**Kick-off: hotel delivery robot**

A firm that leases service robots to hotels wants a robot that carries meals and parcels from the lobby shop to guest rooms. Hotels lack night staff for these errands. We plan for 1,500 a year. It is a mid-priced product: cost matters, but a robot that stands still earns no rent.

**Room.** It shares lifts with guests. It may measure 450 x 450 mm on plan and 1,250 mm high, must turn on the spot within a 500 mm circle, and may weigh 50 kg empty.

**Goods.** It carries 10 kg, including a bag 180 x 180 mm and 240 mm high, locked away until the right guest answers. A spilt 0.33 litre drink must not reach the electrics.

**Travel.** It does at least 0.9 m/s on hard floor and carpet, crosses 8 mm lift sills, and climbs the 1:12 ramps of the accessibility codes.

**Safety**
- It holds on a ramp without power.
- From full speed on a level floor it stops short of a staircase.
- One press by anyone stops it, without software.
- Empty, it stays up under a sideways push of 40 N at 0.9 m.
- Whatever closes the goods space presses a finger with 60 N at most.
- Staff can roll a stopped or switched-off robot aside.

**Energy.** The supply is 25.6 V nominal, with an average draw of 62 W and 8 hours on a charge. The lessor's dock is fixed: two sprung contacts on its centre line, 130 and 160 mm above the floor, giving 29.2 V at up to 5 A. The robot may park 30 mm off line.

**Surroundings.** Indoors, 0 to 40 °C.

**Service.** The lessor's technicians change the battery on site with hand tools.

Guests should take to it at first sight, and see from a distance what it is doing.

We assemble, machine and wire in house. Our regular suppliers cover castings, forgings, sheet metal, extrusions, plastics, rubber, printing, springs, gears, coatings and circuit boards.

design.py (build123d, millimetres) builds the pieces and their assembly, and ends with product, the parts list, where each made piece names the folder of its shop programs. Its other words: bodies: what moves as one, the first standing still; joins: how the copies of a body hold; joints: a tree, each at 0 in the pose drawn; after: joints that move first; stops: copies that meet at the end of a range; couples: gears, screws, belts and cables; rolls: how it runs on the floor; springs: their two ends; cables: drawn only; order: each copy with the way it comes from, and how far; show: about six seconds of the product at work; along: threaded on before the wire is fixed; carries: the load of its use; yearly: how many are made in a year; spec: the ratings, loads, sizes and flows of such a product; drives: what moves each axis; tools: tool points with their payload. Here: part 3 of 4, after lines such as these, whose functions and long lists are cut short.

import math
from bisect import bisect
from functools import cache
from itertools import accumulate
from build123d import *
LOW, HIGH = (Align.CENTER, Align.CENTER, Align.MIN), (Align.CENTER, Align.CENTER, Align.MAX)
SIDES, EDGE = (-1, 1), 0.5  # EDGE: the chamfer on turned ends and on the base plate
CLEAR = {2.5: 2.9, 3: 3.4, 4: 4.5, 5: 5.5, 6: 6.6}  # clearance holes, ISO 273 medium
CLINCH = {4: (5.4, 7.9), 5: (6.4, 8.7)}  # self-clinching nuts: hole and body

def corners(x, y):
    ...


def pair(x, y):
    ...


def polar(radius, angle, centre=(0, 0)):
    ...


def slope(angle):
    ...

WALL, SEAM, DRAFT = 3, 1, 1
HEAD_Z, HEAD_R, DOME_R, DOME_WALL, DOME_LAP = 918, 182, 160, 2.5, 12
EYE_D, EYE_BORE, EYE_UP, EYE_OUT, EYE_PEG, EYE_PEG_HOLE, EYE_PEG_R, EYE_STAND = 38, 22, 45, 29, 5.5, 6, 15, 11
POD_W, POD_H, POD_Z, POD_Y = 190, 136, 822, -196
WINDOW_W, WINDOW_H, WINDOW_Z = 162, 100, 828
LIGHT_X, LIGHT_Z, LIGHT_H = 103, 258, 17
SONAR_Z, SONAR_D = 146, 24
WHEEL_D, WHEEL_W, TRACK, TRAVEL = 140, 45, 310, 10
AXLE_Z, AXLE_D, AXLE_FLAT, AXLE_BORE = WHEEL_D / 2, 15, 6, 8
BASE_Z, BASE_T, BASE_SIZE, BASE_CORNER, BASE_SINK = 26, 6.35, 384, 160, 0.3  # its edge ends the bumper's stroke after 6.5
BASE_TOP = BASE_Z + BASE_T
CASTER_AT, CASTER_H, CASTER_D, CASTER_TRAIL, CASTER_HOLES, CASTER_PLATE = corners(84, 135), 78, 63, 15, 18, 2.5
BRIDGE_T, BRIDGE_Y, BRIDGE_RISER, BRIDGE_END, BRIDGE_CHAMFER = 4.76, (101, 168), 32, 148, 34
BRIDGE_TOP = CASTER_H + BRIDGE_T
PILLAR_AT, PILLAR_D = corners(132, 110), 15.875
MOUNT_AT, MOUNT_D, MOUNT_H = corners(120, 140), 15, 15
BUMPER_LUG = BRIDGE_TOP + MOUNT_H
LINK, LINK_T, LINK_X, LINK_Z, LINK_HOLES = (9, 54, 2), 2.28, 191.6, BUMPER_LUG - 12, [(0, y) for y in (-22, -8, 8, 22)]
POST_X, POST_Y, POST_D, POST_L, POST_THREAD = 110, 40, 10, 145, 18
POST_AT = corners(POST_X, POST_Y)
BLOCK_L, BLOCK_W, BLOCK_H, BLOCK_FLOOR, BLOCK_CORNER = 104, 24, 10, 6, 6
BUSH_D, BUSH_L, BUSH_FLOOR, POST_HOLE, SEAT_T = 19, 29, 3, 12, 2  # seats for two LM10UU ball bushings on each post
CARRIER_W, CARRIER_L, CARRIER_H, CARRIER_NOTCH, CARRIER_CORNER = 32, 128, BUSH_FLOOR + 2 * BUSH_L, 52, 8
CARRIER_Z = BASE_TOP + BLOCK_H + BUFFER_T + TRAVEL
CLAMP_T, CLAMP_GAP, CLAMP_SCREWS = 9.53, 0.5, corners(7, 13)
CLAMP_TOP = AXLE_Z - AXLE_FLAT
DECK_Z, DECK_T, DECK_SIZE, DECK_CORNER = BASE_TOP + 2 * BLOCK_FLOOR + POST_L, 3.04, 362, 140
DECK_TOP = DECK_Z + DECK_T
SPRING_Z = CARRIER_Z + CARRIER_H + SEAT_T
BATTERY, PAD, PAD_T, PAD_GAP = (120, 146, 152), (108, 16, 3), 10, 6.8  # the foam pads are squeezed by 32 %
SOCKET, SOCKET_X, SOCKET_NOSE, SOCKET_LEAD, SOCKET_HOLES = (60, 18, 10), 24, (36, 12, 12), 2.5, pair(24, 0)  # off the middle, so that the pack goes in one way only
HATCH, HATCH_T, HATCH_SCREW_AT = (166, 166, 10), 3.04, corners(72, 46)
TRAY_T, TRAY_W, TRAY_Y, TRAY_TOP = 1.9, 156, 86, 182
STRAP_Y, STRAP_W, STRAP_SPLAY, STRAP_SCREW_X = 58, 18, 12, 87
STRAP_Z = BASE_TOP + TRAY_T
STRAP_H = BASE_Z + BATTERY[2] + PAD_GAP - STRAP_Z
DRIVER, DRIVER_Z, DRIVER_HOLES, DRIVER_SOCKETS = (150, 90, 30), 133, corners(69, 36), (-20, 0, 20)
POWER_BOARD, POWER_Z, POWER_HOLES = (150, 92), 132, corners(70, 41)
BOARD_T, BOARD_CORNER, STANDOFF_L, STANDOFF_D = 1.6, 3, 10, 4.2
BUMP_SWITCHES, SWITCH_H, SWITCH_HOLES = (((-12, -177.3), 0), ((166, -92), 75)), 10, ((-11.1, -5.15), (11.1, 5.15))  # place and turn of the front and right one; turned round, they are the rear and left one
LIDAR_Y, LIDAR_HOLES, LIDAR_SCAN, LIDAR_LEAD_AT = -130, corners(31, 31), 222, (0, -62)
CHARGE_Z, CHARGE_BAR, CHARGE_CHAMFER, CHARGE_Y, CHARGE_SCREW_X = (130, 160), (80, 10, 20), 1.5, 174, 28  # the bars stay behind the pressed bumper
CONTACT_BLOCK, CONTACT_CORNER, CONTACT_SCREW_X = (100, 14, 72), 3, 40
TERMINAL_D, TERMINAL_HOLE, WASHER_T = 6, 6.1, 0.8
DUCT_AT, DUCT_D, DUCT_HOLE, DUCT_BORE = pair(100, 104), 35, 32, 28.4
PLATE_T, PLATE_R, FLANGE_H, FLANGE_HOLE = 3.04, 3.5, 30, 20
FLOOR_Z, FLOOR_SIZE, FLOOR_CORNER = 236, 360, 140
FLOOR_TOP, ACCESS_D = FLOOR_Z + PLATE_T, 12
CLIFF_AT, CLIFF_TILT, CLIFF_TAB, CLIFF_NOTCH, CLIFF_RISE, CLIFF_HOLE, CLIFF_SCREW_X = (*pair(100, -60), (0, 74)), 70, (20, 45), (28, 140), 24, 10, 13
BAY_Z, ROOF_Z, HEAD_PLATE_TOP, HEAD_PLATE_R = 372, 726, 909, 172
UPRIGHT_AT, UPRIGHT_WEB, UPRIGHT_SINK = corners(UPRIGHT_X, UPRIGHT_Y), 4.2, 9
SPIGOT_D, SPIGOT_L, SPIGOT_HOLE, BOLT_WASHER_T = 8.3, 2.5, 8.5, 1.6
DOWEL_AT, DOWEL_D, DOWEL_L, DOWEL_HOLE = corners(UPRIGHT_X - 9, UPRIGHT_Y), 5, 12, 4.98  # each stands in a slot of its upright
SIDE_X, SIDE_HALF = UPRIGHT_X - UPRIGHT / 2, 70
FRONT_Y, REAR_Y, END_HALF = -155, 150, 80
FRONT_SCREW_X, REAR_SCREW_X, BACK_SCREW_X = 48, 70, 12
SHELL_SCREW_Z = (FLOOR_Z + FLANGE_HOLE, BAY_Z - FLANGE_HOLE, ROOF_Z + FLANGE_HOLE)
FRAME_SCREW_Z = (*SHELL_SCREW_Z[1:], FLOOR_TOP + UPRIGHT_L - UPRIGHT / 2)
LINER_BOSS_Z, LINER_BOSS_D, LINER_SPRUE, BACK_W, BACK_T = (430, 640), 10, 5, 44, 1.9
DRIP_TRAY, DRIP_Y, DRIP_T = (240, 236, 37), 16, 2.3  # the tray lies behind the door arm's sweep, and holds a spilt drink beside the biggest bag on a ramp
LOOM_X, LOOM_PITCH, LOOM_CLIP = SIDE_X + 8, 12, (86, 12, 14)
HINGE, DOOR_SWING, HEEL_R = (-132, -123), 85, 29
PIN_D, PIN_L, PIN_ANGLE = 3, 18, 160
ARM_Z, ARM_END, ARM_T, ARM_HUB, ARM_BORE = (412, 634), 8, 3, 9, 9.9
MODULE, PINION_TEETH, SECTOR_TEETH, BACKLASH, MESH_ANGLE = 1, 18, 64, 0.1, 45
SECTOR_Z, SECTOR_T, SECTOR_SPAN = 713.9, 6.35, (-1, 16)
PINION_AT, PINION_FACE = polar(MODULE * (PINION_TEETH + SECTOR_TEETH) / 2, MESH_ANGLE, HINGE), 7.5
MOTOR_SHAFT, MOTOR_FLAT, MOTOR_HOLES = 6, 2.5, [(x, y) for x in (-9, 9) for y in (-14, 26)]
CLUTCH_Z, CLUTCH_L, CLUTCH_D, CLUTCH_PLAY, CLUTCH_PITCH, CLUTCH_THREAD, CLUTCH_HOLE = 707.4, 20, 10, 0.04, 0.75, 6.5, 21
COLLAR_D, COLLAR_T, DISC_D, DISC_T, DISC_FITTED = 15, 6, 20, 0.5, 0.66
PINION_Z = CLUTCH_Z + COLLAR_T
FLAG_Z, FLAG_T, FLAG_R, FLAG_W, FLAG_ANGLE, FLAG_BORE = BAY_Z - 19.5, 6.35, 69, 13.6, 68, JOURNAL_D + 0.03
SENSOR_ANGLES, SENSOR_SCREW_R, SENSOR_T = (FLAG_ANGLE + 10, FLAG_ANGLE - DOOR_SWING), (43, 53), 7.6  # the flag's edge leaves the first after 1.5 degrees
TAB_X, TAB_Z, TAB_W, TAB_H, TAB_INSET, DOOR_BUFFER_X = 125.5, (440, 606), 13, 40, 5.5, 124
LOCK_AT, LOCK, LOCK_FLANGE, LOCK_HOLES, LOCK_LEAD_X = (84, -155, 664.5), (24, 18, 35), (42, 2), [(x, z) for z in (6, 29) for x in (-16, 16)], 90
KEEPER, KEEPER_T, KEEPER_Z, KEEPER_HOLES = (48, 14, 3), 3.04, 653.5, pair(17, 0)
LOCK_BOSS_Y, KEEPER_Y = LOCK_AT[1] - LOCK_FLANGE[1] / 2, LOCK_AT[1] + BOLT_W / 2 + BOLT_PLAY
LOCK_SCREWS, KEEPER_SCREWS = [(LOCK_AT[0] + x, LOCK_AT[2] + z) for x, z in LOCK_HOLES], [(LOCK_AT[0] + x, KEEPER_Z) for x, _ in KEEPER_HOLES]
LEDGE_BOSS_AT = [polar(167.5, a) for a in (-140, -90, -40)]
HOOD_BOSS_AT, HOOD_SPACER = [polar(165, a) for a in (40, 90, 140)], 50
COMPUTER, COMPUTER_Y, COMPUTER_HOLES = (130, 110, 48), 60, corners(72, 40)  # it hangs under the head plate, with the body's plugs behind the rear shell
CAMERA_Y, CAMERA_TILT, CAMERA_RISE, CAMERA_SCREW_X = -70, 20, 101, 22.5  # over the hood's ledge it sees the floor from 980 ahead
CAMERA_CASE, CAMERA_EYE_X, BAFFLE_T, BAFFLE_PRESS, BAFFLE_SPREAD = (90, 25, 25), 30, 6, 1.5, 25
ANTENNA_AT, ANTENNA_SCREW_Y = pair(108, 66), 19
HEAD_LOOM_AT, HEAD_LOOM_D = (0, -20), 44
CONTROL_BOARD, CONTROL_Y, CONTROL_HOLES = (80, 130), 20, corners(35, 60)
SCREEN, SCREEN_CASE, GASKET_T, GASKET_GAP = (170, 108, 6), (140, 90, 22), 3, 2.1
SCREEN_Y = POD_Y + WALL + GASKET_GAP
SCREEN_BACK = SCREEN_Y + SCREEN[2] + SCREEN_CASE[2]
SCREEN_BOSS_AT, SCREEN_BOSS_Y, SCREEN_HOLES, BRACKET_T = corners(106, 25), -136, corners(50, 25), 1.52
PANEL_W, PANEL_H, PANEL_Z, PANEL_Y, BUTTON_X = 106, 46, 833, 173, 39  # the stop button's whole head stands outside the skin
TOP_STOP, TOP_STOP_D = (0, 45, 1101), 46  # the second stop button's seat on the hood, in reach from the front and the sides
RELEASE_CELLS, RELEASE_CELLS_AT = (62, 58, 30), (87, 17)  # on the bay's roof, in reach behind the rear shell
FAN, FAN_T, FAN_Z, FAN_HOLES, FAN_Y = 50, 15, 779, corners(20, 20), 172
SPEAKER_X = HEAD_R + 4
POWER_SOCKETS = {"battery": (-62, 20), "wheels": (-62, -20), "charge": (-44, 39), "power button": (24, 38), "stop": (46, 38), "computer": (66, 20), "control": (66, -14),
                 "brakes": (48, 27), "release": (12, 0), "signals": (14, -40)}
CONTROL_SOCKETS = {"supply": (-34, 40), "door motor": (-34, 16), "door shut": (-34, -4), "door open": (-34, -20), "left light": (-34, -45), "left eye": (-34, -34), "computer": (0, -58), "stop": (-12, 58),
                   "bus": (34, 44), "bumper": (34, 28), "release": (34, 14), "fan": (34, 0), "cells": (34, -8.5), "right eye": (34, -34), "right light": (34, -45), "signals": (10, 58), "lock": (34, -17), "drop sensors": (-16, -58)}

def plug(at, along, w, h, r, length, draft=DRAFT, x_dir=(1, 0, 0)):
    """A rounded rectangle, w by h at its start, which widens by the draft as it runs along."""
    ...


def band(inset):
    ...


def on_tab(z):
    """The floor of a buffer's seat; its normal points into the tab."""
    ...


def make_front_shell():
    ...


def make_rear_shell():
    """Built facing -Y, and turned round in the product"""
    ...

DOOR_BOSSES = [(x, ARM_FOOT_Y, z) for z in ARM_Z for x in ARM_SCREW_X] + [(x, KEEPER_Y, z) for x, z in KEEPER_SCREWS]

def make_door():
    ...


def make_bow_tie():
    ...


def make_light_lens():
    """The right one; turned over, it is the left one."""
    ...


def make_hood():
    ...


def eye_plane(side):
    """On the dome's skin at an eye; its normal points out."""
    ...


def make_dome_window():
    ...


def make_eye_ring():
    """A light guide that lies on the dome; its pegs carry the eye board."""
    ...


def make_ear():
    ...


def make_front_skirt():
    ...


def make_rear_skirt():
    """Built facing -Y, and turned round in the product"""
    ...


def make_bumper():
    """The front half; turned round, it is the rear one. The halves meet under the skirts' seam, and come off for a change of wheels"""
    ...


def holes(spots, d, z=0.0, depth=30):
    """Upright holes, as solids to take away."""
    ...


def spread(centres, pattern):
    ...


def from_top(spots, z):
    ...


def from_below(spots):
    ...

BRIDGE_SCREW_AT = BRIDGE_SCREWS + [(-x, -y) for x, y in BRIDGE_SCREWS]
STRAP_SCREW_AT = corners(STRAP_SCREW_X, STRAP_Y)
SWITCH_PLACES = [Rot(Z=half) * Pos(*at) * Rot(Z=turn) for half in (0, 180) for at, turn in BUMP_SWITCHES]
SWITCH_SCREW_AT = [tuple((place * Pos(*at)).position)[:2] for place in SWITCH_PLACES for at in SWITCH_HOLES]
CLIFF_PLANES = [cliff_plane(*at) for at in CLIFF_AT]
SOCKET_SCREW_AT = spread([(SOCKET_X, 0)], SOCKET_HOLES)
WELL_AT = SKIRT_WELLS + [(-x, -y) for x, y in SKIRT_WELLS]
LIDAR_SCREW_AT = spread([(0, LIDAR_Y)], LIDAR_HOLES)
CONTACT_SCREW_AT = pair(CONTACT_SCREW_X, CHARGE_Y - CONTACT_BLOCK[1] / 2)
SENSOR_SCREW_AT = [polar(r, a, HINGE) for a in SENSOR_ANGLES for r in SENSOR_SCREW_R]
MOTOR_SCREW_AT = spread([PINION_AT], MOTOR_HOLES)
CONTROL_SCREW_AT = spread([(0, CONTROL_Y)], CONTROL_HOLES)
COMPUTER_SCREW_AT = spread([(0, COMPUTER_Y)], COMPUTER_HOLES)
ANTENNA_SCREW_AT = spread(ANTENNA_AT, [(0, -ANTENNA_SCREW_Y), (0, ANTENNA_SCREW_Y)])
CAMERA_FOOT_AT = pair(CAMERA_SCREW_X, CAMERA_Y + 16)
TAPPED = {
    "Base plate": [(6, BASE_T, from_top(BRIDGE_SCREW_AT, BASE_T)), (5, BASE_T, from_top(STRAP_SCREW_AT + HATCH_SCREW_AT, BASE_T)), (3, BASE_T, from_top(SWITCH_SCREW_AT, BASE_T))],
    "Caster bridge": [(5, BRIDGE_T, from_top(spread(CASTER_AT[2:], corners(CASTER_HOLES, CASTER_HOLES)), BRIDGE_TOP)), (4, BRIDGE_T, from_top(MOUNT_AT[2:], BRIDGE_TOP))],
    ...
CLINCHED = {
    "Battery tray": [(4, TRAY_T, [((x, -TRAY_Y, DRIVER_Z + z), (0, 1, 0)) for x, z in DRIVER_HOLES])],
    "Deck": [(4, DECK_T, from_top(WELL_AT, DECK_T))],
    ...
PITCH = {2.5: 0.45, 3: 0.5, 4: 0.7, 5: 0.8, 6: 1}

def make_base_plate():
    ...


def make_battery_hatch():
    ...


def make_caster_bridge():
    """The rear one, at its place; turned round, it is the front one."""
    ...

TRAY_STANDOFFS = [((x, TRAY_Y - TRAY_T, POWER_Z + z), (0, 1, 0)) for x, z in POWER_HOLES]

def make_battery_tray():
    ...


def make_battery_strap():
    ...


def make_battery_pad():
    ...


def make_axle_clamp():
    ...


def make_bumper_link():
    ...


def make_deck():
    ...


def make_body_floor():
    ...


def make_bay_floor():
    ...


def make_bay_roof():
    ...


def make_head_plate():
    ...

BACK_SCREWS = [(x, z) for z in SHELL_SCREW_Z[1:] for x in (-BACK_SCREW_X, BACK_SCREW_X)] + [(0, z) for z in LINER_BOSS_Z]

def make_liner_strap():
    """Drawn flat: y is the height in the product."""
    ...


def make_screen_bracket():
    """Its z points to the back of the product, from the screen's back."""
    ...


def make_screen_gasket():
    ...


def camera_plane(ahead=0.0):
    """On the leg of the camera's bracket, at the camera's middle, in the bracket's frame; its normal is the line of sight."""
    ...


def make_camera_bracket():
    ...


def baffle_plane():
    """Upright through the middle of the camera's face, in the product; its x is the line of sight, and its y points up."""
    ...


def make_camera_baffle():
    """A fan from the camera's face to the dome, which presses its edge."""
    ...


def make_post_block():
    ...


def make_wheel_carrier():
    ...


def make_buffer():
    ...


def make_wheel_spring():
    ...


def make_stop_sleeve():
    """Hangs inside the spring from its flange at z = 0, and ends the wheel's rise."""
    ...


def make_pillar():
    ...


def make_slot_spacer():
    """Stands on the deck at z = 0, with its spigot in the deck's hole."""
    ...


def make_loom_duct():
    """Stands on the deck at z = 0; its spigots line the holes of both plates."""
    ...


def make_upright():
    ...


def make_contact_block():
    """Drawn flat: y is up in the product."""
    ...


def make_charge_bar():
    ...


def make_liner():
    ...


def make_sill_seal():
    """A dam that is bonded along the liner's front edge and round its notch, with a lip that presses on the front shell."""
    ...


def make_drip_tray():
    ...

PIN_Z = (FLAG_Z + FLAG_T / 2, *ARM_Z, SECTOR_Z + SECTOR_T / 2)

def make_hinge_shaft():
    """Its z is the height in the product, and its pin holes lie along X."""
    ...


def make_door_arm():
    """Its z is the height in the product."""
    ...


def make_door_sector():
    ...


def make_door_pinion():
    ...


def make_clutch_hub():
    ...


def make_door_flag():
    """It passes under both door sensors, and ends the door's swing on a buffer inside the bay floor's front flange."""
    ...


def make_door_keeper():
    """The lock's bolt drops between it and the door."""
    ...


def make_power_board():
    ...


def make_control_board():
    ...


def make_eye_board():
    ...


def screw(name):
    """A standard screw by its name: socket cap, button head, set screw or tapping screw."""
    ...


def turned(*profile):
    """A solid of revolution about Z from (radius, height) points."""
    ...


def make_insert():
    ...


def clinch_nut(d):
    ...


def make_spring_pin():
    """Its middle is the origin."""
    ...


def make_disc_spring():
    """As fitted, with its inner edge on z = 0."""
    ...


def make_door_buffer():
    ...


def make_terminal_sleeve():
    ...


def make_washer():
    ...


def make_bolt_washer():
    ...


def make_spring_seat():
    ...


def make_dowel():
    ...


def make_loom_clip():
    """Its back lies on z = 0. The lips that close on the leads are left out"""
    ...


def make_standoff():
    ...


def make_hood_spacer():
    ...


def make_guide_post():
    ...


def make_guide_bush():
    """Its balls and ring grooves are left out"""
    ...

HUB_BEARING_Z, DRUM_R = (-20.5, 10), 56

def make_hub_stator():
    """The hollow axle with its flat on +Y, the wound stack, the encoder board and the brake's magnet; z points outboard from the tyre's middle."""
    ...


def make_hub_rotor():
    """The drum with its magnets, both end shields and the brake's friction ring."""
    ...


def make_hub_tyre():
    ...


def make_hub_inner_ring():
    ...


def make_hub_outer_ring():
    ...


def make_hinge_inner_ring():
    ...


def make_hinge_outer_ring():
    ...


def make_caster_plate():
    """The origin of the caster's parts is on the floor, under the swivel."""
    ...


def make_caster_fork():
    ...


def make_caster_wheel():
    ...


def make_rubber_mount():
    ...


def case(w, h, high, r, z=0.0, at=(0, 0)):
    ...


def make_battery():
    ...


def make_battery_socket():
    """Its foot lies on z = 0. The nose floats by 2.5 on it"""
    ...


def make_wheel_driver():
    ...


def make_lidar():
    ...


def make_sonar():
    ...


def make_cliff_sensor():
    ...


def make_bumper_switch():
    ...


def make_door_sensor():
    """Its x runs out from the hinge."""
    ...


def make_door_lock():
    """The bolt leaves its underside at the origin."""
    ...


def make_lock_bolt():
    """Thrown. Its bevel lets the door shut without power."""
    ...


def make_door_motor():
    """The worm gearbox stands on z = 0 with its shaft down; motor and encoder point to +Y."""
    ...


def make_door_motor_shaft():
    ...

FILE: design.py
def make_computer():
    with BuildPart() as computer:
        add([case(COMPUTER[0] + 28, COMPUTER[1] - 10, 2, 4), case(*COMPUTER, 6)])
        with BuildSketch(Plane.XY.offset(COMPUTER[2])):  # its fan
            Circle(32)
            Circle(12, mode=Mode.SUBTRACT)
            with PolarLocations(22, 7):
                Rectangle(24, 2, rotation=25, mode=Mode.SUBTRACT)
        extrude(amount=-10, mode=Mode.SUBTRACT)
        add(holes(COMPUTER_HOLES, CLEAR[4]), mode=Mode.SUBTRACT)
    return computer.part


def make_release_cells():
    """The holder with its lid shut"""
    return case(*RELEASE_CELLS, 3)


def make_depth_camera():
    with BuildPart() as camera:
        with BuildSketch():
            SlotOverall(*CAMERA_CASE[:2])
        extrude(amount=CAMERA_CASE[2])
        add(holes(pair(CAMERA_EYE_X, 0), 12, CAMERA_CASE[2]) + holes(pair(CAMERA_SCREW_X, 0), 3, depth=7), mode=Mode.SUBTRACT)
    return camera.part


def make_antenna():
    with BuildPart() as antenna:
        add([case(14, 2 * ANTENNA_SCREW_Y + 10, 2, 5), plug((0, 0, 2), (0, 0, 1), 12, 26, 5, 68, -2)])
        add(holes([(0, -ANTENNA_SCREW_Y), (0, ANTENNA_SCREW_Y)], CLEAR[3]), mode=Mode.SUBTRACT)
    return antenna.part


def grommet(hole):
    r = hole / 2
    return turned((r - 2, -PLATE_T - 1.5), (r + 0.7, -PLATE_T - 1.5), (r + 0.7, -PLATE_T), (r, -PLATE_T), (r, 0), (r + 3, 0), (r + 3, 2), (r - 2, 2))


def make_touchscreen():
    """The glass lies on z = 0 and looks to -Z."""
    with BuildPart() as screen:
        add([case(*SCREEN, 2), case(*SCREEN_CASE, 4, SCREEN[2])])
        add(holes(SCREEN_HOLES, 3, SCREEN[2] + SCREEN_CASE[2] - 5), mode=Mode.SUBTRACT)
    return screen.part


def make_led_strip():
    with BuildPart() as strip:
        with Locations((LIGHT_X + 8, -10, LIGHT_Z)):
            Box(100, 190, 8, align=(Align.MIN, Align.MAX, Align.CENTER))
        add(band(WALL + 0.45), mode=Mode.INTERSECT)
        add(band(WALL + 1.7), mode=Mode.SUBTRACT)
    return strip.part


def make_speaker():
    return turned((0, -16), (10, -16), (10, -9), (18, -3), (20, -3), (20, 0), (18, 0), (6, -4), (0, -3))


def make_fan():
    with BuildPart() as fan:
        add(case(FAN, FAN, FAN_T, 4))
        add(holes([(0, 0)], FAN - 3) + holes(FAN_HOLES, CLEAR[3]), mode=Mode.SUBTRACT)
        Cylinder(11, FAN_T - 1, align=LOW)
        Box(FAN - 2, 2.5, 2, align=LOW)
        Box(2.5, FAN - 2, 2, align=LOW)
        with Locations((0, 0, 8)):
            with PolarLocations(16, 7):
                Box(13, 11, 1, rotation=(40, 0, 0))
    return fan.part


def make_stop_button():
    return turned((0, -38), (10, -38), (10, -14), (11, -14), (11, 0), (14.5, 0), (14.5, 6), (9, 7), (9, 12), (17, 12), (17, 17), (12, 20), (0, 21))


def make_push_button():
    return turned((0, -30), (7, -30), (7, -14), (8, -14), (8, 0), (9.5, 0), (9, 1.8), (6.5, 1.8), (6.5, 1.2), (6, 1.2), (6, 2.4), (0, 2.4))


def thin_nut(thread, across, high):
    with BuildPart() as nut:
        with BuildSketch():
            RegularPolygon(across / 2, 6, major_radius=False)
            Circle(thread / 2, mode=Mode.SUBTRACT)
        extrude(amount=high)
    return nut.part


# ======== Assembly

UP, DOWN, FRONT, BACK, LEFT, RIGHT = (0, 0, 1), (0, 0, -1), (0, -1, 0), (0, 1, 0), (-1, 0, 0), (1, 0, 0)  # left and right as seen from the front

SCREWS = {
    "Bridge screw, thread lock": "ISO4762 M6x12", "Caster screw, thread lock": "ISO7380 M5x8", "Pillar screw, thread lock": "ISO4762 M6x16", "Post screw, thread lock": "ISO7380 M6x25", "Clamp screw, thread lock": "ISO4762 M6x60",
    "Strap screw, thread lock": "ISO4762 M5x10", "Hatch screw, thread lock": "ISO7380 M5x8", "Driver screw": "ISO7380 M4x8", "Board screw": "ISO7380 M3x8", "Switch screw": "ISO4762 M3x16", "Cliff sensor screw": "ISO7380 M3x6",
    "Bumper screw": "ISO7380 M4x8", "Lidar screw": "ISO7380 M3x8", "Contact block screw": "ISO4762 M4x12", "Terminal screw": "ISO4762 M4x20", "Upright bolt, thread lock": "ISO4762 M6x70",
    "Skirt screw": "ISO7380 M4x8", "Frame screw, thread lock": "ISO4762 M5x20", "Door sensor screw": "ISO7380 M2.5x10", "Motor screw, thread lock": "ISO7380 M3x8", "Clutch set screw, thread lock": "ISO4026 M4x5",
    "Door screw": "ISO7380 M4x10", "Lock screw": "TAPPING 2.9x9.5", "Link screw": "TAPPING 2.9x13", "Socket screw": "ISO7380 M3x8", "Head fitting screw": "ISO7380 M4x8", "Antenna screw": "ISO7380 M3x6",
    "Camera screw": "ISO7380 M3x6", "Hood screw": "ISO7380 M4x8", "Dome screw": "TAPPING 2.9x13", "Eye screw": "TAPPING 2.2x6.5", "Screen screw": "ISO7380 M3x6",
    "Screen bracket screw": "TAPPING 2.9x9.5", "Front shell screw": "ISO7380 M4x10", "Liner screw": "ISO7380 M4x8", "Fan screw": "TAPPING 2.9x22", "Rear shell screw": "ISO7380 M4x8",
}


def facing(at, way, x_dir=None):
    return Plane(at, x_dir=x_dir, z_dir=way).location


def put(part, places):
    return [place * part for place in places]


def on(spots, z, way=UP):
    return [facing((x, y, z), way, RIGHT) for x, y in spots]


def across(spots, y, way):
    return [facing((x, y, z), way, RIGHT) for x, z in spots]


def screws(name, places):
    return put(screw(SCREWS[name]), places)


def clinch_spots(d):
    """The plate, place and direction of each clinch nut of a size."""
    heights = {"Battery tray": 0, "Deck": DECK_Z, "Body floor": FLOOR_Z, "Bay floor": BAY_Z - PLATE_T, "Bay roof": ROOF_Z, "Head plate": HEAD_PLATE_Z}
    return [(plate, Vector(at) + Vector(way) * t + Vector(0, 0, heights[plate]), way) for plate, rows in CLINCHED.items() for size, t, spots in rows if size == d for at, way in spots]


TURNED_ROUND = Rot(Z=180)
CARRIER_AT = pair(POST_X, 0)
WHEELS = [facing((side * TRACK / 2, 0, AXLE_Z), (side, 0, 0), (0, -side, 0)) for side in SIDES]
HINGE_BEARINGS = [facing((*HINGE, BAY_Z), UP), facing((*HINGE, ROOF_Z), DOWN)]
LIGHTS = [Location((0, 0, 2 * LIGHT_Z), (0, 180, 0)), Location()]
PINION_TURN = MESH_ANGLE + 180 + 180 / PINION_TEETH
HEAD_PLATE_Z, ROOF_TOP, POWER_Y = HEAD_PLATE_TOP - PLATE_T, ROOF_Z + PLATE_T, TRAY_Y - TRAY_T + STANDOFF_L
CAMERA = Pos(Z=HEAD_PLATE_TOP) * camera_plane().location
FRONT_SCREWS = [(x, z) for z in SHELL_SCREW_Z for x in (-FRONT_SCREW_X, FRONT_SCREW_X)]
CLIFF_SENSORS = [Pos(Z=FLOOR_Z) * plane.location for plane in CLIFF_PLANES]
TERMINALS = [(x, z) for z in CHARGE_Z for x in (-CHARGE_SCREW_X, CHARGE_SCREW_X)]
SONAR_Y, TERMINAL_Y = -192.3, CHARGE_Y - CONTACT_BLOCK[1]
PIN_WAY, PINION_WAY, DISC_Z = (*polar(1, PIN_ANGLE), 0), (*polar(1, PINION_TURN), 0), PINION_Z + PINION_FACE
FLAG_STOP = (polar(FLAG_R, FLAG_ANGLE - DOOR_SWING, HINGE)[0], FRONT_Y + PLATE_T, FLAG_Z + FLAG_T / 2)

if __name__ == "__main__":
    assembly = Compound(children=[
        Pos(Z=BASE_Z) * make_base_plate(),  # Base plate-1
        *put(make_caster_bridge(), [TURNED_ROUND, Location()]),  # Caster bridge
        *screws("Bridge screw, thread lock", on(BRIDGE_SCREW_AT, BASE_TOP + BRIDGE_T)),  # Bridge screw, thread lock
        *put(make_caster_plate(), on(CASTER_AT, 0)),  # Caster plate
        *put(make_caster_fork(), on(CASTER_AT, 0)),  # Caster fork
        *put(make_caster_wheel(), [facing((x, y + CASTER_TRAIL, CASTER_D / 2), RIGHT) for x, y in CASTER_AT]),  # Caster wheel
        *screws("Caster screw, thread lock", on(spread(CASTER_AT, corners(CASTER_HOLES, CASTER_HOLES)), CASTER_H - CASTER_PLATE, DOWN)),  # Caster screw, thread lock
        *put(make_pillar(), on(PILLAR_AT, BRIDGE_TOP)),  # Pillar
        *screws("Pillar screw, thread lock", on(PILLAR_AT, CASTER_H, DOWN) + on(PILLAR_AT, DECK_TOP)),  # Pillar screw, thread lock
        *put(make_rubber_mount(), on(MOUNT_AT, BRIDGE_TOP)),  # Rubber mount
        *put(make_bumper_switch(), [Pos(Z=BASE_TOP) * place for place in SWITCH_PLACES]),  # Bumper switch
        *screws("Switch screw", on(SWITCH_SCREW_AT, BASE_TOP + SWITCH_H)),  # Switch screw
        Pos() * make_battery_tray(),  # Battery tray-1
        Pos(Z=BASE_Z) * make_battery(),  # Battery-1
        Pos(Z=BASE_Z - HATCH_T) * make_battery_hatch(),  # Battery hatch-1
        *screws("Hatch screw, thread lock", on(HATCH_SCREW_AT, BASE_Z - HATCH_T, DOWN)),  # Hatch screw, thread lock
        *put(make_battery_strap(), on([(0, -STRAP_Y), (0, STRAP_Y)], STRAP_Z)),  # Battery strap
        *put(make_battery_pad(), on([(0, -STRAP_Y), (0, STRAP_Y)], STRAP_Z + STRAP_H - PAD_T)),  # Battery pad
        *screws("Strap screw, thread lock", on(STRAP_SCREW_AT, STRAP_Z + TRAY_T)),  # Strap screw, thread lock
        facing((0, -TRAY_Y, DRIVER_Z), FRONT, RIGHT) * make_wheel_driver(),  # Wheel driver-1
        *screws("Driver screw", across(spread([(0, DRIVER_Z)], DRIVER_HOLES), -TRAY_Y - 3, FRONT)),  # Driver screw
        *put(make_standoff(), [facing(*spot) for spot in TRAY_STANDOFFS] + on(CONTROL_SCREW_AT, ROOF_Z)),  # Standoff
        facing((0, POWER_Y, POWER_Z), BACK, LEFT) * make_power_board(),  # Power board-1

        Pos(0, CONTROL_Y, ROOF_Z + STANDOFF_L) * make_control_board(),  # Control board-1
        Pos(*RELEASE_CELLS_AT, ROOF_TOP) * make_release_cells(),  # Release cells-1
        *screws("Board screw", across(spread([(0, POWER_Z)], POWER_HOLES), POWER_Y + BOARD_T, BACK) + on(CONTROL_SCREW_AT, ROOF_Z + STANDOFF_L + BOARD_T)),  # Board screw
        *put(make_post_block(), on(CARRIER_AT, BASE_TOP) + on(CARRIER_AT, DECK_Z, DOWN)),  # Post block
        *put(make_guide_post(), on(POST_AT, BASE_TOP + BLOCK_FLOOR)),  # Guide post
        *screws("Post screw, thread lock", on(POST_AT, BASE_Z, DOWN) + on(POST_AT, DECK_TOP)),  # Post screw, thread lock
        *put(make_buffer(), on(POST_AT, BASE_TOP + BLOCK_H)),  # Buffer
        *put(make_wheel_carrier(), on(CARRIER_AT, CARRIER_Z)),  # Wheel carrier
        *put(make_guide_bush(), on(POST_AT, CARRIER_Z + BUSH_FLOOR) + on(POST_AT, CARRIER_Z + BUSH_FLOOR + BUSH_L)),  # Guide bush
        *put(make_spring_seat(), on(POST_AT, CARRIER_Z + CARRIER_H)),  # Spring seat
        *put(make_axle_clamp(), on(CARRIER_AT, CLAMP_TOP - CLAMP_T)),  # Axle clamp
        *screws("Clamp screw, thread lock", on(spread(CARRIER_AT, CLAMP_SCREWS), CARRIER_Z + CARRIER_H)),  # Clamp screw, thread lock
        *put(make_hub_stator(), WHEELS),  # Hub motor stator
        *put(make_hub_rotor(), WHEELS),  # Hub motor rotor
        *put(make_hub_tyre(), WHEELS),  # Tyre
        *put(make_hub_inner_ring(), [wheel * Pos(Z=z) for wheel in WHEELS for z in HUB_BEARING_Z]),  # Hub bearing inner ring
        *put(make_hub_outer_ring(), [wheel * Pos(Z=z) for wheel in WHEELS for z in HUB_BEARING_Z]),  # Hub bearing outer ring
        *put(make_wheel_spring(), on(POST_AT, SPRING_Z)),  # Wheel spring
        *put(make_stop_sleeve(), on(POST_AT, DECK_Z - BLOCK_H)),  # Stop sleeve
        *put(make_bumper(), [Location(), TURNED_ROUND]),  # Bumper
        *put(make_bumper_link(), on(pair(LINK_X, 0), LINK_Z - LINK_T)),  # Bumper link
        *screws("Link screw", on(spread(pair(LINK_X, 0), LINK_HOLES), LINK_Z - LINK_T, DOWN)),  # Link screw
        *screws("Bumper screw", on(MOUNT_AT, BUMPER_LUG + WALL)),  # Bumper screw
        Pos(Z=DECK_Z) * make_deck(),  # Deck-1
        facing((SOCKET_X, 0, DECK_Z), DOWN, RIGHT) * make_battery_socket(),  # Battery socket-1
        *screws("Socket screw", on(SOCKET_SCREW_AT, DECK_TOP)),  # Socket screw
        Pos(0, LIDAR_Y, DECK_TOP) * make_lidar(),  # Lidar-1
        *screws("Lidar screw", on(LIDAR_SCREW_AT, DECK_Z, DOWN)),  # Lidar screw
        facing((0, TERMINAL_Y, DECK_Z - CONTACT_BLOCK[2]), BACK, LEFT) * make_contact_block(),  # Contact block-1
        *screws("Contact block screw", on(CONTACT_SCREW_AT, DECK_TOP)),  # Contact block screw
        *put(make_charge_bar(), across([(0, z) for z in CHARGE_Z], CHARGE_Y, BACK)),  # Charge bar
        *put(make_terminal_sleeve(), across(TERMINALS, TERMINAL_Y, BACK)),  # Terminal sleeve
        *put(make_washer(), across(TERMINALS, TERMINAL_Y, FRONT)),  # Terminal washer
        *screws("Terminal screw", across(TERMINALS, TERMINAL_Y - WASHER_T, FRONT)),  # Terminal screw
        *put(make_slot_spacer(), on(UPRIGHT_AT, DECK_TOP)),  # Slot spacer
        *put(make_loom_duct(), on(DUCT_AT, DECK_TOP)),  # Loom duct
        Pos(Z=FLOOR_Z) * make_body_floor(),  # Body floor-1
        *put(make_dowel(), on(DOWEL_AT, FLOOR_Z)),  # Upright dowel
        *put(make_cliff_sensor(), CLIFF_SENSORS),  # Cliff sensor
        *screws("Cliff sensor screw", [sensor * place for sensor in CLIFF_SENSORS for place in on(pair(CLIFF_SCREW_X, 0), 2)]),  # Cliff sensor screw
        Pos(*LIDAR_LEAD_AT, FLOOR_TOP) * grommet(ACCESS_D),  # Lidar grommet-1
        *put(make_upright(), [facing((x, y, FLOOR_TOP), UP, (x, 0, 0)) for x, y in UPRIGHT_AT]),  # Upright
        *put(make_bolt_washer(), on(UPRIGHT_AT, DECK_Z, DOWN)),  # Upright washer
        *screws("Upright bolt, thread lock", on(UPRIGHT_AT, DECK_Z - BOLT_WASHER_T, DOWN)),  # Upright bolt, thread lock
        Pos() * make_front_skirt(),  # Front skirt-1
        TURNED_ROUND * make_rear_skirt(),  # Rear skirt-1
        facing((0, SONAR_Y, SONAR_Z), FRONT) * make_sonar(),  # Ultrasonic sensor-1
        *screws("Skirt screw", on(WELL_AT, DECK_TOP + WALL)),  # Skirt screw
        Pos(Z=BAY_Z - PLATE_T) * make_bay_floor(),  # Bay floor-1
        Pos(Z=ROOF_Z) * make_bay_roof(),  # Bay roof-1
        Pos(Z=HEAD_PLATE_Z) * make_head_plate(),  # Head plate-1
        *screws("Frame screw, thread lock", [facing((x + math.copysign(UPRIGHT_WEB, x), y, z), (x, 0, 0)) for z in FRAME_SCREW_Z for x, y in UPRIGHT_AT]),  # Frame screw, thread lock
        *put(clinch_nut(4), [facing(at, way) for _, at, way in clinch_spots(4)]),  # M4 clinch nut
        *put(clinch_nut(5), [facing(at, way) for _, at, way in clinch_spots(5)]),  # M5 clinch nut
        *put(make_loom_clip(), [facing((side * SIDE_X, 0, z), (side, 0, 0), BACK) for z in FRAME_SCREW_Z[:2] for side in SIDES]),  # Loom clip
        *put(make_hinge_outer_ring(), HINGE_BEARINGS),  # Hinge bearing outer ring
        *put(make_hinge_inner_ring(), HINGE_BEARINGS),  # Hinge bearing inner ring
        Pos(*HINGE) * Rot(Z=PIN_ANGLE) * make_hinge_shaft(),  # Hinge shaft-1
        Pos(*HINGE) * make_door_arm(),  # Door arm-1
        Pos(*HINGE, SECTOR_Z) * Rot(Z=MESH_ANGLE) * make_door_sector(),  # Door sector-1
        Pos(*HINGE, FLAG_Z) * make_door_flag(),  # Door flag-1
        *put(make_spring_pin(), [facing((*HINGE, z), PIN_WAY, UP) for z in PIN_Z]),  # Spring pin
        *put(make_door_buffer(), [*[on_tab(z).location for z in TAB_Z], facing(FLAG_STOP, FRONT)]),  # Door buffer
        *put(make_door_sensor(), [facing((*HINGE, BAY_Z - PLATE_T), DOWN, (*polar(1, a), 0)) for a in SENSOR_ANGLES]),  # Door sensor
        *screws("Door sensor screw", on(SENSOR_SCREW_AT, BAY_Z - PLATE_T - SENSOR_T, DOWN)),  # Door sensor screw
        Pos(*PINION_AT, ROOF_TOP) * make_door_motor(),  # Door motor-1
        Pos(*PINION_AT, ROOF_TOP) * Rot(Z=PINION_TURN) * make_door_motor_shaft(),  # Door motor shaft-1
        *screws("Motor screw, thread lock", on(MOTOR_SCREW_AT, ROOF_Z, DOWN)),  # Motor screw, thread lock
        Pos(*PINION_AT, PINION_Z) * Rot(Z=PINION_TURN) * make_door_pinion(),  # Door pinion-1
        Pos(*PINION_AT, CLUTCH_Z) * Rot(Z=PINION_TURN) * make_clutch_hub(),  # Clutch hub-1
        *put(make_disc_spring(), on([PINION_AT], DISC_Z) + on([PINION_AT], DISC_Z + 2 * DISC_FITTED, DOWN)),  # Disc spring
        Pos(*PINION_AT, DISC_Z + 2 * DISC_FITTED) * thin_nut(CLUTCH_D, 16, 5),  # Clutch nut, thread lock-1
        *screws("Clutch set screw, thread lock", [facing((*polar(MOTOR_FLAT + 5, PINION_TURN, PINION_AT), CLUTCH_Z + COLLAR_T / 2), PINION_WAY)]),  # Clutch set screw, thread lock
        Pos() * make_door(),  # Door-1
        facing((LOCK_AT[0], KEEPER_Y, KEEPER_Z), BACK, RIGHT) * make_door_keeper(),  # Door keeper-1
        *screws("Door screw", [facing((x, y + t, z), BACK) for (x, y, z), t in zip(DOOR_BOSSES, [ARM_T] * 4 + [KEEPER_T] * 2)]),  # Door screw
        Pos(*LOCK_AT) * make_door_lock(),  # Door lock-1
        Pos(*LOCK_AT) * make_lock_bolt(),  # Lock bolt-1
        *screws("Lock screw", across(LOCK_SCREWS, LOCK_BOSS_Y + LOCK_FLANGE[1], BACK)),  # Lock screw
        *put(make_insert(), [facing(at, BACK) for at in DOOR_BOSSES] + across(FRONT_SCREWS, FRONT_Y, BACK) + across(BACK_SCREWS[4:], REAR_Y, BACK) + on(HOOD_BOSS_AT, HEAD_PLATE_TOP + HOOD_SPACER, DOWN)),  # Insert
        facing((0, COMPUTER_Y, HEAD_PLATE_Z), DOWN, RIGHT) * make_computer(),  # Computer-1
        Pos(Z=HEAD_PLATE_TOP) * make_camera_bracket(),  # Camera bracket-1
        *screws("Head fitting screw", on(COMPUTER_SCREW_AT, HEAD_PLATE_Z - 2, DOWN) + on(CAMERA_FOOT_AT, HEAD_PLATE_TOP + BRACKET_T)),  # Head fitting screw
        CAMERA * make_depth_camera(),  # Depth camera-1
        baffle_plane().offset(-BAFFLE_T / 2).location * make_camera_baffle(),  # Camera baffle-1
        *screws("Camera screw", [CAMERA * place for place in on(pair(CAMERA_SCREW_X, 0), -BRACKET_T, DOWN)]),  # Camera screw
        *put(make_antenna(), on(ANTENNA_AT, HEAD_PLATE_TOP)),  # Antenna
        *screws("Antenna screw", on(ANTENNA_SCREW_AT, HEAD_PLATE_TOP + 2)),  # Antenna screw
        Pos(*HEAD_LOOM_AT, HEAD_PLATE_TOP) * grommet(HEAD_LOOM_D),  # Grommet-1
        Pos() * make_hood(),  # Hood-1
        *put(make_hood_spacer(), on(HOOD_BOSS_AT, HEAD_PLATE_TOP)),  # Hood spacer
        *screws("Hood screw", on(HOOD_BOSS_AT, HEAD_PLATE_Z, DOWN)),  # Hood screw
        Pos() * make_dome_window(),  # Dome window-1
        *screws("Dome screw", on(LEDGE_BOSS_AT, HEAD_PLATE_Z, DOWN)),  # Dome screw
        *put(make_eye_ring(), [eye_plane(side).location for side in SIDES]),  # Eye ring
        *put(make_eye_board(), [eye_plane(side).offset(-EYE_STAND - BOARD_T).location for side in SIDES]),  # Eye board
        *screws("Eye screw", [eye_plane(side).location * place for side in SIDES for place in on(pair(EYE_PEG_R, 0), -EYE_STAND - BOARD_T, DOWN)]),  # Eye screw
        *put(make_ear(), [TURNED_ROUND, Location()]),  # Ear
        *put(make_speaker(), [facing((side * SPEAKER_X, 0, HEAD_Z), (side, 0, 0)) for side in SIDES]),  # Speaker
        Pos() * make_front_shell(),  # Front shell-1
        *screws("Front shell screw", across(FRONT_SCREWS, FRONT_Y + PLATE_T, BACK)),  # Front shell screw
        Pos() * make_bow_tie(),  # Bow tie-1
        *put(make_light_lens(), LIGHTS),  # Light lens
        *put(make_led_strip(), LIGHTS),  # LED strip
        facing((0, POD_Y + WALL, WINDOW_Z), BACK, RIGHT) * make_screen_gasket(),  # Screen gasket-1
        facing((0, SCREEN_Y, WINDOW_Z), BACK, RIGHT) * make_touchscreen(),  # Touchscreen-1
        facing((0, SCREEN_BACK, WINDOW_Z), BACK, RIGHT) * make_screen_bracket(),  # Screen bracket-1
        *screws("Screen screw", across(spread([(0, WINDOW_Z)], SCREEN_HOLES), SCREEN_BACK + BRACKET_T, BACK)),  # Screen screw
        *screws("Screen bracket screw", across(spread([(0, WINDOW_Z)], SCREEN_BOSS_AT), SCREEN_BOSS_Y + BRACKET_T, BACK)),  # Screen bracket screw
        Pos() * make_liner(),  # Liner-1
        Pos(0, DRIP_Y, BAY_Z + WALL) * make_drip_tray(),  # Drip tray-1
        Pos() * make_sill_seal(),  # Sill seal-1
        facing((0, REAR_Y, 0), BACK, LEFT) * make_liner_strap(),  # Liner strap-1
        *screws("Liner screw", across(BACK_SCREWS, REAR_Y + BACK_T, BACK)),  # Liner screw
        TURNED_ROUND * make_rear_shell(),  # Rear shell-1
        *screws("Rear shell screw", across([(x, z) for z in SHELL_SCREW_Z for x in (-REAR_SCREW_X, REAR_SCREW_X)], REAR_Y + WALL, BACK)),  # Rear shell screw
        facing((0, FAN_Y, FAN_Z), FRONT, RIGHT) * make_fan(),  # Fan-1
        *screws("Fan screw", across(spread([(0, FAN_Z)], FAN_HOLES), FAN_Y - FAN_T, FRONT)),  # Fan screw
        *put(make_stop_button(), [facing((0, PANEL_Y, PANEL_Z), BACK), facing(TOP_STOP, UP)]),  # Emergency stop button
        *put(thin_nut(22, 27, 4), [facing((0, PANEL_Y - WALL, PANEL_Z), FRONT), facing((*TOP_STOP[:2], TOP_STOP[2] - WALL), DOWN)]),  # Stop button nut
        facing((-BUTTON_X, PANEL_Y, PANEL_Z), BACK) * make_push_button(),  # Push button-1
        facing((BUTTON_X, PANEL_Y, PANEL_Z), BACK) * make_push_button(),  # Release button-1
        *put(thin_nut(16, 21, 4), across(pair(BUTTON_X, PANEL_Z), PANEL_Y - WALL, FRONT)),  # Button nut
    ])


# ======== The product


def copies(name, *numbers):
    return [f"{name}-{k}" for k in numbers]


def first(name, count, start=1):
    return copies(name, *range(start, start + count))


def step(names, way=None, travel=60):
    return {"put": [names] if isinstance(names, str) else names, **({"from": list(way), "travel": travel} if way else {})}


def group(name, steps, way, travel):
    return [{"group": name, "steps": steps}, step("@" + name, way, travel)]


def threads(d, spots, depth, male=False, pitch=None):
    return [{"male": male, "d": d, "pitch": pitch or PITCH[d], "from": list(at), "to": list(Vector(at) + Vector(way) * depth)} for at, way in spots]


def made(name, material, finish, outer_threads=()):
    cut = [*outer_threads, *[t for d, depth, spots in TAPPED.get(name, ()) for t in threads(d, spots, depth)]]
    return {name: {"folder": name.lower().replace(" ", "_").replace("-", "_"), "material": material, "finish": finish, **({"threads": cut} if cut else {})}}


def bought(name, what, material, finish, grams, **more):
    return {name: {"bought": what, "material": material, "finish": finish, "grams": grams, **more}}


def cable(d, finish, *path, moving=None):
    """A lead along straight runs, with a bend of over three diameters at each corner. The first bend rides on the body named in moving."""
    path = [Vector(p) for p in path]
    ways = [(b - a).normalized() for a, b in zip(path, path[1:])]
    points = [(path[0], ways[0])]
    for p, a, b in zip(path[1:], ways, ways[1:]):
        cut = max(3.3 * d * slope(a.get_angle(b) / 2), d)
        points += [(p - a * cut, a), (p + b * cut, b)]
    points += [(path[-1], ways[-1])]
    return {"d": d, "finish": finish + " plastic", "through": [[moving if moving and k < 3 else "chassis", [round(v, 1) for v in p], [round(v, 3) for v in way]] for k, (p, way) in enumerate(points)]}


def power_socket(name, out, shift=0):
    """From a socket of the power board, straight back to y = out."""
    x, z = -POWER_SOCKETS[name][0] + shift, POWER_Z + POWER_SOCKETS[name][1]
    return (x, POWER_Y + BOARD_T + 1, z), (x, out, z)


def control_socket(name, height):
    """From that height straight down into a socket of the control board."""
    x, y = CONTROL_SOCKETS[name][0], CONTROL_Y + CONTROL_SOCKETS[name][1]
    return (x, y, height), (x, y, ROOF_Z + STANDOFF_L + BOARD_T + 1)


def driver_socket(side, k, out, shift=0):
    y, z = -TRAY_Y - 19 + shift, DRIVER_Z + DRIVER_SOCKETS[k]
    return (side * out, y, z), (side * (DRIVER[0] / 2 - 7), y, z)


def lane(side, way, low, high):
    """Up between the uprights, through a way of the loom clips."""
    return [(side * LOOM_X, way * LOOM_PITCH, z) for z in (low, high)]


def riser(side, dx, dy, low, way, high):
    """From under a duct up through it, across the body floor and up a lane."""
    x, y = side * DUCT_AT[1][0] + dx, DUCT_AT[1][1] + dy
    return (x, y, low), (x, y, 280 - dy), (x, way * LOOM_PITCH, 280 - dy), *lane(side, way, 300 - dy, high)


def from_head(dx, dy, high):
    """Down through the head plate's grommet into the computer's front."""
    x, y, z = HEAD_LOOM_AT[0] + dx, HEAD_LOOM_AT[1] + dy, HEAD_PLATE_Z - COMPUTER[2] / 2
    return (x, y, high), (x, y, z), (x, COMPUTER_Y - COMPUTER[1] / 2, z)


def to_computer(x, low):
    """Up behind the computer into its back, below the hood's edge."""
    back, z = COMPUTER_Y + COMPUTER[1] / 2, HEAD_PLATE_Z - COMPUTER[2] + 8
    return (x, back + 18, low), (x, back + 18, z), (x, back, z)


def battery_lead(colour, y, x, out, pin):
    z = DECK_Z - SOCKET[2] / 2
    return cable(3.6, colour, (SOCKET_X + SOCKET[0] / 2, y, z), (x, y, z), (x, out, z), *power_socket("battery", out, pin)[::-1])


def switch_lead(k, pin, height):
    """From the top of a bumper switch straight up."""
    x, y, _ = (SWITCH_PLACES[k] * Pos(X=pin)).position
    return (x, y, BASE_TOP + SWITCH_H), (x, y, height)


def cliff_lead(k, *spots):
    return [(CLIFF_SENSORS[k] * Pos(*at)).position for at in spots]


def sensor_lead(k, drop):
    """Along the bay floor's underside until it is clear of the flag, and down to the point drop."""
    z = BAY_Z - PLATE_T - SENSOR_T / 2
    return [(*polar(r, SENSOR_ANGLES[k], HINGE), z) for r in (58, 68)] + [(*drop[:2], z), drop]


def eye_lead(name, side, colour, pin):
    path = [*[eye_plane(side).offset(-depth).origin for depth in (EYE_STAND + BOARD_T + 1, 45)], *[(side * 12, HEAD_LOOM_AT[1] - 8, z) for z in (965, 800)], *control_socket(f"{name} eye", 780)]
    return cable(1.5, colour, *[Vector(p) + Vector(0, pin, 0) for p in path])


HUB_MOTOR = "5.5 inch brushless hub servo motor 24 V 100 W, 3.5 N m, with spring-applied brake 12 V 4 W 2.5 N m, Hall sensors, 4096-count encoder and two sealed 6002 bearings"
CASTER, GEARMOTOR = "ball-race swivel caster 63 mm, 78 high, 400 N", "self-locking worm gear motor 12 V 8 W, 1:290, 17 rpm, 1.6 N m, 6 mm D shaft, with Hall encoder and suppression capacitors"
HINGE_BEARING, STOP_BUTTON, PUSH_BUTTON = "flanged ball bearing F689-2RS 9 x 17 x 5", "emergency stop button 22 mm, latching, 2 NC contacts 10 A", "latching push button switch 16 mm, 36 V 5 A"
RELEASE_BUTTON = "momentary push button switch 16 mm, 2 NO contacts, 36 V 3 A"
SOLENOID_BOLT = "solenoid bolt 12 V 6 W, 10 mm stroke, locked without power, holds 1000 N, with bolt switch"
WHITE, STEEL, ALUMINIUM = "white plastic", "mild steel S235", "aluminium 5052-H32"
SIDE_NAMES, CASTER_NAMES = ("left", "right"), ("front left", "front right", "rear left", "rear right")
EYE_WAYS = [tuple(eye_plane(side).z_dir) for side in SIDES]
CAMERA_WAY, CAMERA_MIDDLE = camera_plane().z_dir, camera_plane(12).origin + Vector(0, 0, HEAD_PLATE_TOP)


def hub_motor(k):
    return copies("Hub motor stator", k) + copies("Hub motor rotor", k) + copies("Tyre", k) + first("Hub bearing inner ring", 2, 2 * k - 1) + first("Hub bearing outer ring", 2, 2 * k - 1)


def hinge_bearing(k):
    return copies("Hinge bearing outer ring", k) + copies("Hinge bearing inner ring", k)


def with_nuts(plate):
    """The steps that start with a plate and press its clinch nuts in."""
    nuts = [(f"M{d} clinch nut-{k}", way) for d in CLINCH for k, (host, _, way) in enumerate(clinch_spots(d), 1) if host == plate]
    return [step(plate + "-1"), *[step([name for name, w in nuts if w == way], way, 10) for way in dict.fromkeys(w for _, w in nuts)]]


def bridge_steps(k):
    own = (2 * k - 1, 2 * k)
    return [step(f"Caster bridge-{k}"), step(copies("Pillar", *own), UP), step(copies("Pillar screw, thread lock", *own), DOWN), step(copies("Rubber mount", *own), UP),
            *[step([f"Caster {part}-{n}" for part in ("plate", "fork", "wheel")], DOWN) for n in own], step(first("Caster screw, thread lock", 8, 8 * k - 7), DOWN, 80)]


def wheel_steps(k):
    return [step(f"Wheel carrier-{k}"), step(copies("Guide bush", k, k + 2), UP, 80), step(copies("Guide bush", k + 4, k + 6), UP), step(hub_motor(k), (SIDES[k - 1], 0, 0)),
            step(f"Axle clamp-{k}", DOWN, 100), step(first("Clamp screw, thread lock", 4, 4 * k - 3), UP, 100)]


product = {
    "name": "Hotel delivery robot",
    "yearly": 1500,
    "pieces": {
        **made("Front shell", "ABS", WHITE), **made("Rear shell", "ABS", WHITE), **made("Hood", "ABS", WHITE), **made("Door", "ABS", WHITE),
        **made("Front skirt", "ABS", WHITE), **made("Rear skirt", "ABS", WHITE), **made("Bumper", "ABS", WHITE),
        **made("Dome window", "PC", "#0c0d10 plastic, infrared-transmitting grade"), **made("Eye ring", "PC", WHITE), **made("Light lens", "PC", "#2846f0 plastic"),
        **made("Ear", "ABS", "black plastic"), **made("Bow tie", "ABS", "#b81f36 plastic"),
        **made("Liner", "ABS", "light grey plastic"), **made("Drip tray", "ABS", "dark grey plastic"),
        **made("Stop sleeve", "acetal (POM)", WHITE), **made("Loom duct", "ABS", "black plastic"),
        **made("Base plate", STEEL, "black paint"), **made("Caster bridge", STEEL, "zinc steel"), **made("Axle clamp", "steel C45", "zinc steel"), **made("Battery hatch", STEEL, "black paint"),
        **made("Deck", STEEL, "white paint"), **made("Body floor", STEEL, "white paint"),
        **made("Battery tray", "steel DC01", "zinc steel"), **made("Battery strap", "steel DC01", "zinc steel"), **made("Liner strap", "steel DC01", "zinc steel"),
        **made("Bumper link", "steel DC01", "zinc steel"), **made("Door keeper", STEEL, "zinc steel"), **made("Screen bracket", "steel DC01", "zinc steel"), **made("Camera bracket", "steel DC01", "zinc steel"),
        **made("Bay floor", ALUMINIUM, "aluminium"), **made("Bay roof", ALUMINIUM, "aluminium"), **made("Head plate", ALUMINIUM, "aluminium"),
        **made("Upright", "aluminium 6063-T6", "aluminium"), **made("Pillar", "aluminium 6061-T6", "aluminium"), **made("Slot spacer", "aluminium 6061-T6", "aluminium"),
        **made("Post block", "aluminium 6061-T6", "aluminium"), **made("Wheel carrier", "aluminium 6061-T6", "aluminium"), **made("Door arm", "aluminium 6063-T6", "aluminium"),
        **made("Sill seal", "rubber EPDM", "black rubber"), **made("Camera baffle", "foam", "black foam"),
        **made("Wheel spring", "spring steel", "blackened steel"), **made("Buffer", "rubber NBR", "black rubber"),
        **made("Battery pad", "foam", "black foam"), **made("Screen gasket", "foam", "black foam"),
        **made("Contact block", "acetal (POM)", "black plastic"), **made("Charge bar", "brass C360", "nickel"),
        **made("Hinge shaft", "alloy steel 42CrMo4", "blackened steel"), **made("Door sector", "steel C45", "blackened steel"),
        **made("Door pinion", "brass C360", "brass"), **made("Door flag", "steel C45", "zinc steel"),
        **made("Clutch hub", "stainless steel 303", "stainless steel", threads(CLUTCH_D, from_top([(0, 0)], CLUTCH_L), CLUTCH_THREAD, True, CLUTCH_PITCH)),
        **made("Power board", "FR4", "green"), **made("Control board", "FR4", "green"), **made("Eye board", "FR4", "black"),
        **bought("Hub motor stator", HUB_MOTOR, "steel", "steel", 1450), **bought("Hub motor rotor", HUB_MOTOR, "aluminium", "dark grey paint", 1100), **bought("Tyre", HUB_MOTOR, "rubber", "black rubber", 330),
        **bought("Hub bearing inner ring", HUB_MOTOR, "steel", "steel", 10), **bought("Hub bearing outer ring", HUB_MOTOR, "steel", "steel", 20),
        **bought("Caster plate", CASTER, "steel", "zinc steel", 75), **bought("Caster fork", CASTER, "steel", "zinc steel", 90), **bought("Caster wheel", CASTER, "TPU", "dark grey plastic", 70),
        **bought("Guide post", "hardened and ground shaft 10 h7 x 145, both ends tapped M6", "steel", "steel", 82, threads=threads(6, [((0, 0, 0), UP), ((0, 0, POST_L), DOWN)], POST_THREAD)),
        **bought("Guide bush", "sealed linear ball bushing LM10UU 10 x 19 x 29", "steel", "steel", 30),
        **bought("Rubber mount", "waisted rubber vibration mount 15 x 15, soft, M4 stud and socket", "rubber", "black rubber", 8, threads=threads(4, [((0, 0, 0), DOWN)], 6, True) + threads(4, [((0, 0, MOUNT_H), DOWN)], 6)),
        **bought("Battery", "LiFePO4 battery pack 25.6 V 20 Ah with protection board, thermistor, charge gauge on RS485 and blind-mate connector", "PVC", "#1f63c4 plastic", 4800),
        **bought("Battery socket", "floating blind-mate battery socket, two 40 A blades and four signal pins", "PBT", "black plastic", 30, threads=threads(3, from_below(SOCKET_HOLES), 7)),
        **bought("Wheel driver", "two-channel hub servo driver 24 V, 15 A a channel, RS485, with through terminals for the brakes' leads", "aluminium", "black paint", 430),
        **bought("Lidar", "2D lidar scanner 5 V 2 W, 30 m, USB", "PC", "black plastic", 190, threads=threads(3, from_below(LIDAR_HOLES), 7)),
        **bought("Ultrasonic sensor", "ultrasonic range sensor 12 V, RS485, in a rubber sleeve for a 22 mm hole", "rubber", "black rubber", 14),
        **bought("Cliff sensor", "narrow-beam laser time-of-flight drop sensor 12 V, 2 degree beam, class 1, 4 m, 100 Hz, RS485", "ABS", "black plastic", 9),
        **bought("Bumper switch", "lever microswitch V-15, NC", "PBT", "black plastic", 7),
        **bought("Door sensor", "flat inductive proximity switch 12 V, NPN, 4 mm", "PBT", "yellow plastic", 6),

        **bought("Door motor", GEARMOTOR, "zinc", "zinc steel", 190, threads=threads(3, from_below(MOTOR_HOLES), 7)), **bought("Door motor shaft", GEARMOTOR, "steel", "steel", 9),
        **bought("Door lock", SOLENOID_BOLT, "steel", "zinc steel", 85), **bought("Lock bolt", SOLENOID_BOLT, "stainless steel", "stainless steel", 14),
        **bought("Hinge bearing outer ring", HINGE_BEARING, "steel", "steel", 3), **bought("Hinge bearing inner ring", HINGE_BEARING, "steel", "steel", 1),
        **bought("Computer", "navigation computer 12 V 18 W with fan, Wi-Fi, 4G, inertial sensor and audio amplifier", "aluminium", "dark grey paint", 720),
        **bought("Depth camera", "single-lens time-of-flight depth camera 940 nm, 60 x 50 degrees, 5 V 2 W, USB", "aluminium", "dark grey paint", 75, threads=threads(3, from_below(pair(CAMERA_SCREW_X, 0)), 6)),
        **bought("Antenna", "Wi-Fi and 4G blade antenna", "ABS", "black plastic", 22),
        **bought("Release cells", "self-adhesive holder with lid, with eight 1.5 V lithium AA cells in series", "ABS", "black plastic", 140),
        **bought("Touchscreen", "7 inch touch display 12 V 4 W", "glass", "#141f52 plastic", 390, threads=threads(3, from_top(SCREEN_HOLES, SCREEN[2] + SCREEN_CASE[2]), 6)),
        **bought("LED strip", "flexible blue LED strip 12 V 1.5 W, 8 mm, self-adhesive", "silicone", WHITE, 4),
        **bought("Speaker", "loudspeaker 40 mm, 4 ohm 3 W, with adhesive gasket", "steel", "black paint", 28),
        **bought("Fan", "fan 50 x 50 x 15, 12 V 1.2 W", "PBT", "black plastic", 26),
        **bought("Emergency stop button", STOP_BUTTON, "PA6", "red plastic", 40, threads=threads(22, [((0, 0, 0), DOWN)], 14, True, 1)),
        **bought("Stop button nut", "panel nut M22 x 1", "PA6", "black plastic", 2, threads=threads(22, from_below([(0, 0)]), 4, pitch=1)),
        **bought("Push button", PUSH_BUTTON, "stainless steel", "stainless steel", 18, threads=threads(16, [((0, 0, 0), DOWN)], 14, True, 1)),
        **bought("Release button", RELEASE_BUTTON, "stainless steel", "stainless steel", 18, threads=threads(16, [((0, 0, 0), DOWN)], 14, True, 1)),
        **bought("Button nut", "panel nut M16 x 1", "brass", "nickel", 4, threads=threads(16, from_below([(0, 0)]), 4, pitch=1)),
        **bought("Grommet", "rubber grommet for a 44 mm hole", "rubber", "black rubber", 5), **bought("Lidar grommet", "rubber grommet for a 12 mm hole", "rubber", "black rubber", 1),
        **bought("Hood spacer", "hexagon spacer M4 x 50, stud and socket", "aluminium", "aluminium", 6, threads=threads(4, [((0, 0, HOOD_SPACER), UP)], 6, True) + threads(4, from_below([(0, 0)]), 8)),
        **bought("Spring pin", "spring pin ISO 8752 3 x 18", "spring steel", "blackened steel", 0.7),
        **bought("Disc spring", "disc spring DIN 2093 C 20 x 10.2 x 0.5, free height 1.15", "spring steel", "blackened steel", 0.9),
        **bought("Terminal sleeve", "round spacer 6 x 4.3 x 14", "brass", "nickel", 1.6),
        **bought("Loom clip", "self-adhesive seven-way cable clip for leads of 2.5 to 5 mm", "silicone", "black rubber", 14),
        "Insert": {"bought": "INSERT M4x8"}, "Standoff": {"bought": "STANDOFF M3x10"}, "M4 clinch nut": {"bought": "CLINCH M4"}, "M5 clinch nut": {"bought": "CLINCH M5"},
        "Clutch nut, thread lock": {"bought": "ISO4035 M10x0.75"}, "Terminal washer": {"bought": "ISO7089 M4"}, "Door buffer": {"bought": "FOOT 8x2"},
        "Spring seat": {"bought": "ISO7089 M10"}, "Upright washer": {"bought": "ISO7089 M6"}, "Upright dowel": {"bought": "ISO2338 5x12"},
        **{name: {"bought": size} for name, size in SCREWS.items()},
    },
    "bodies": {
        "chassis": ["Base plate-1"],
        **{f"{side} carrier": [f"Wheel carrier-{k}", f"Axle clamp-{k}", f"Hub motor stator-{k}", *copies("Guide bush", k, k + 2, k + 4, k + 6), *copies("Spring seat", k, k + 2),
                               *first("Clamp screw, thread lock", 4, 4 * k - 3), *first("Hub bearing inner ring", 2, 2 * k - 1)] for k, side in enumerate(SIDE_NAMES, 1)},
        **{f"{side} wheel": [f"Hub motor rotor-{k}", f"Tyre-{k}", *first("Hub bearing outer ring", 2, 2 * k - 1)] for k, side in enumerate(SIDE_NAMES, 1)},
        **{f"{name} fork": [f"Caster fork-{k}"] for k, name in enumerate(CASTER_NAMES, 1)},
        **{f"{name} caster": [f"Caster wheel-{k}"] for k, name in enumerate(CASTER_NAMES, 1)},
        "door": ["Door-1", "Hinge shaft-1", "Door sector-1", "Door flag-1", "Door arm-1", "Door keeper-1", *first("Spring pin", 4), *first("Door screw", 6), *first("Insert", 6), *first("Hinge bearing inner ring", 2)],
        "bolt": ["Lock bolt-1"],
        "pinion": ["Door pinion-1", "Clutch hub-1", *first("Disc spring", 2), "Clutch nut, thread lock-1", "Door motor shaft-1", "Clutch set screw, thread lock-1"],
    },
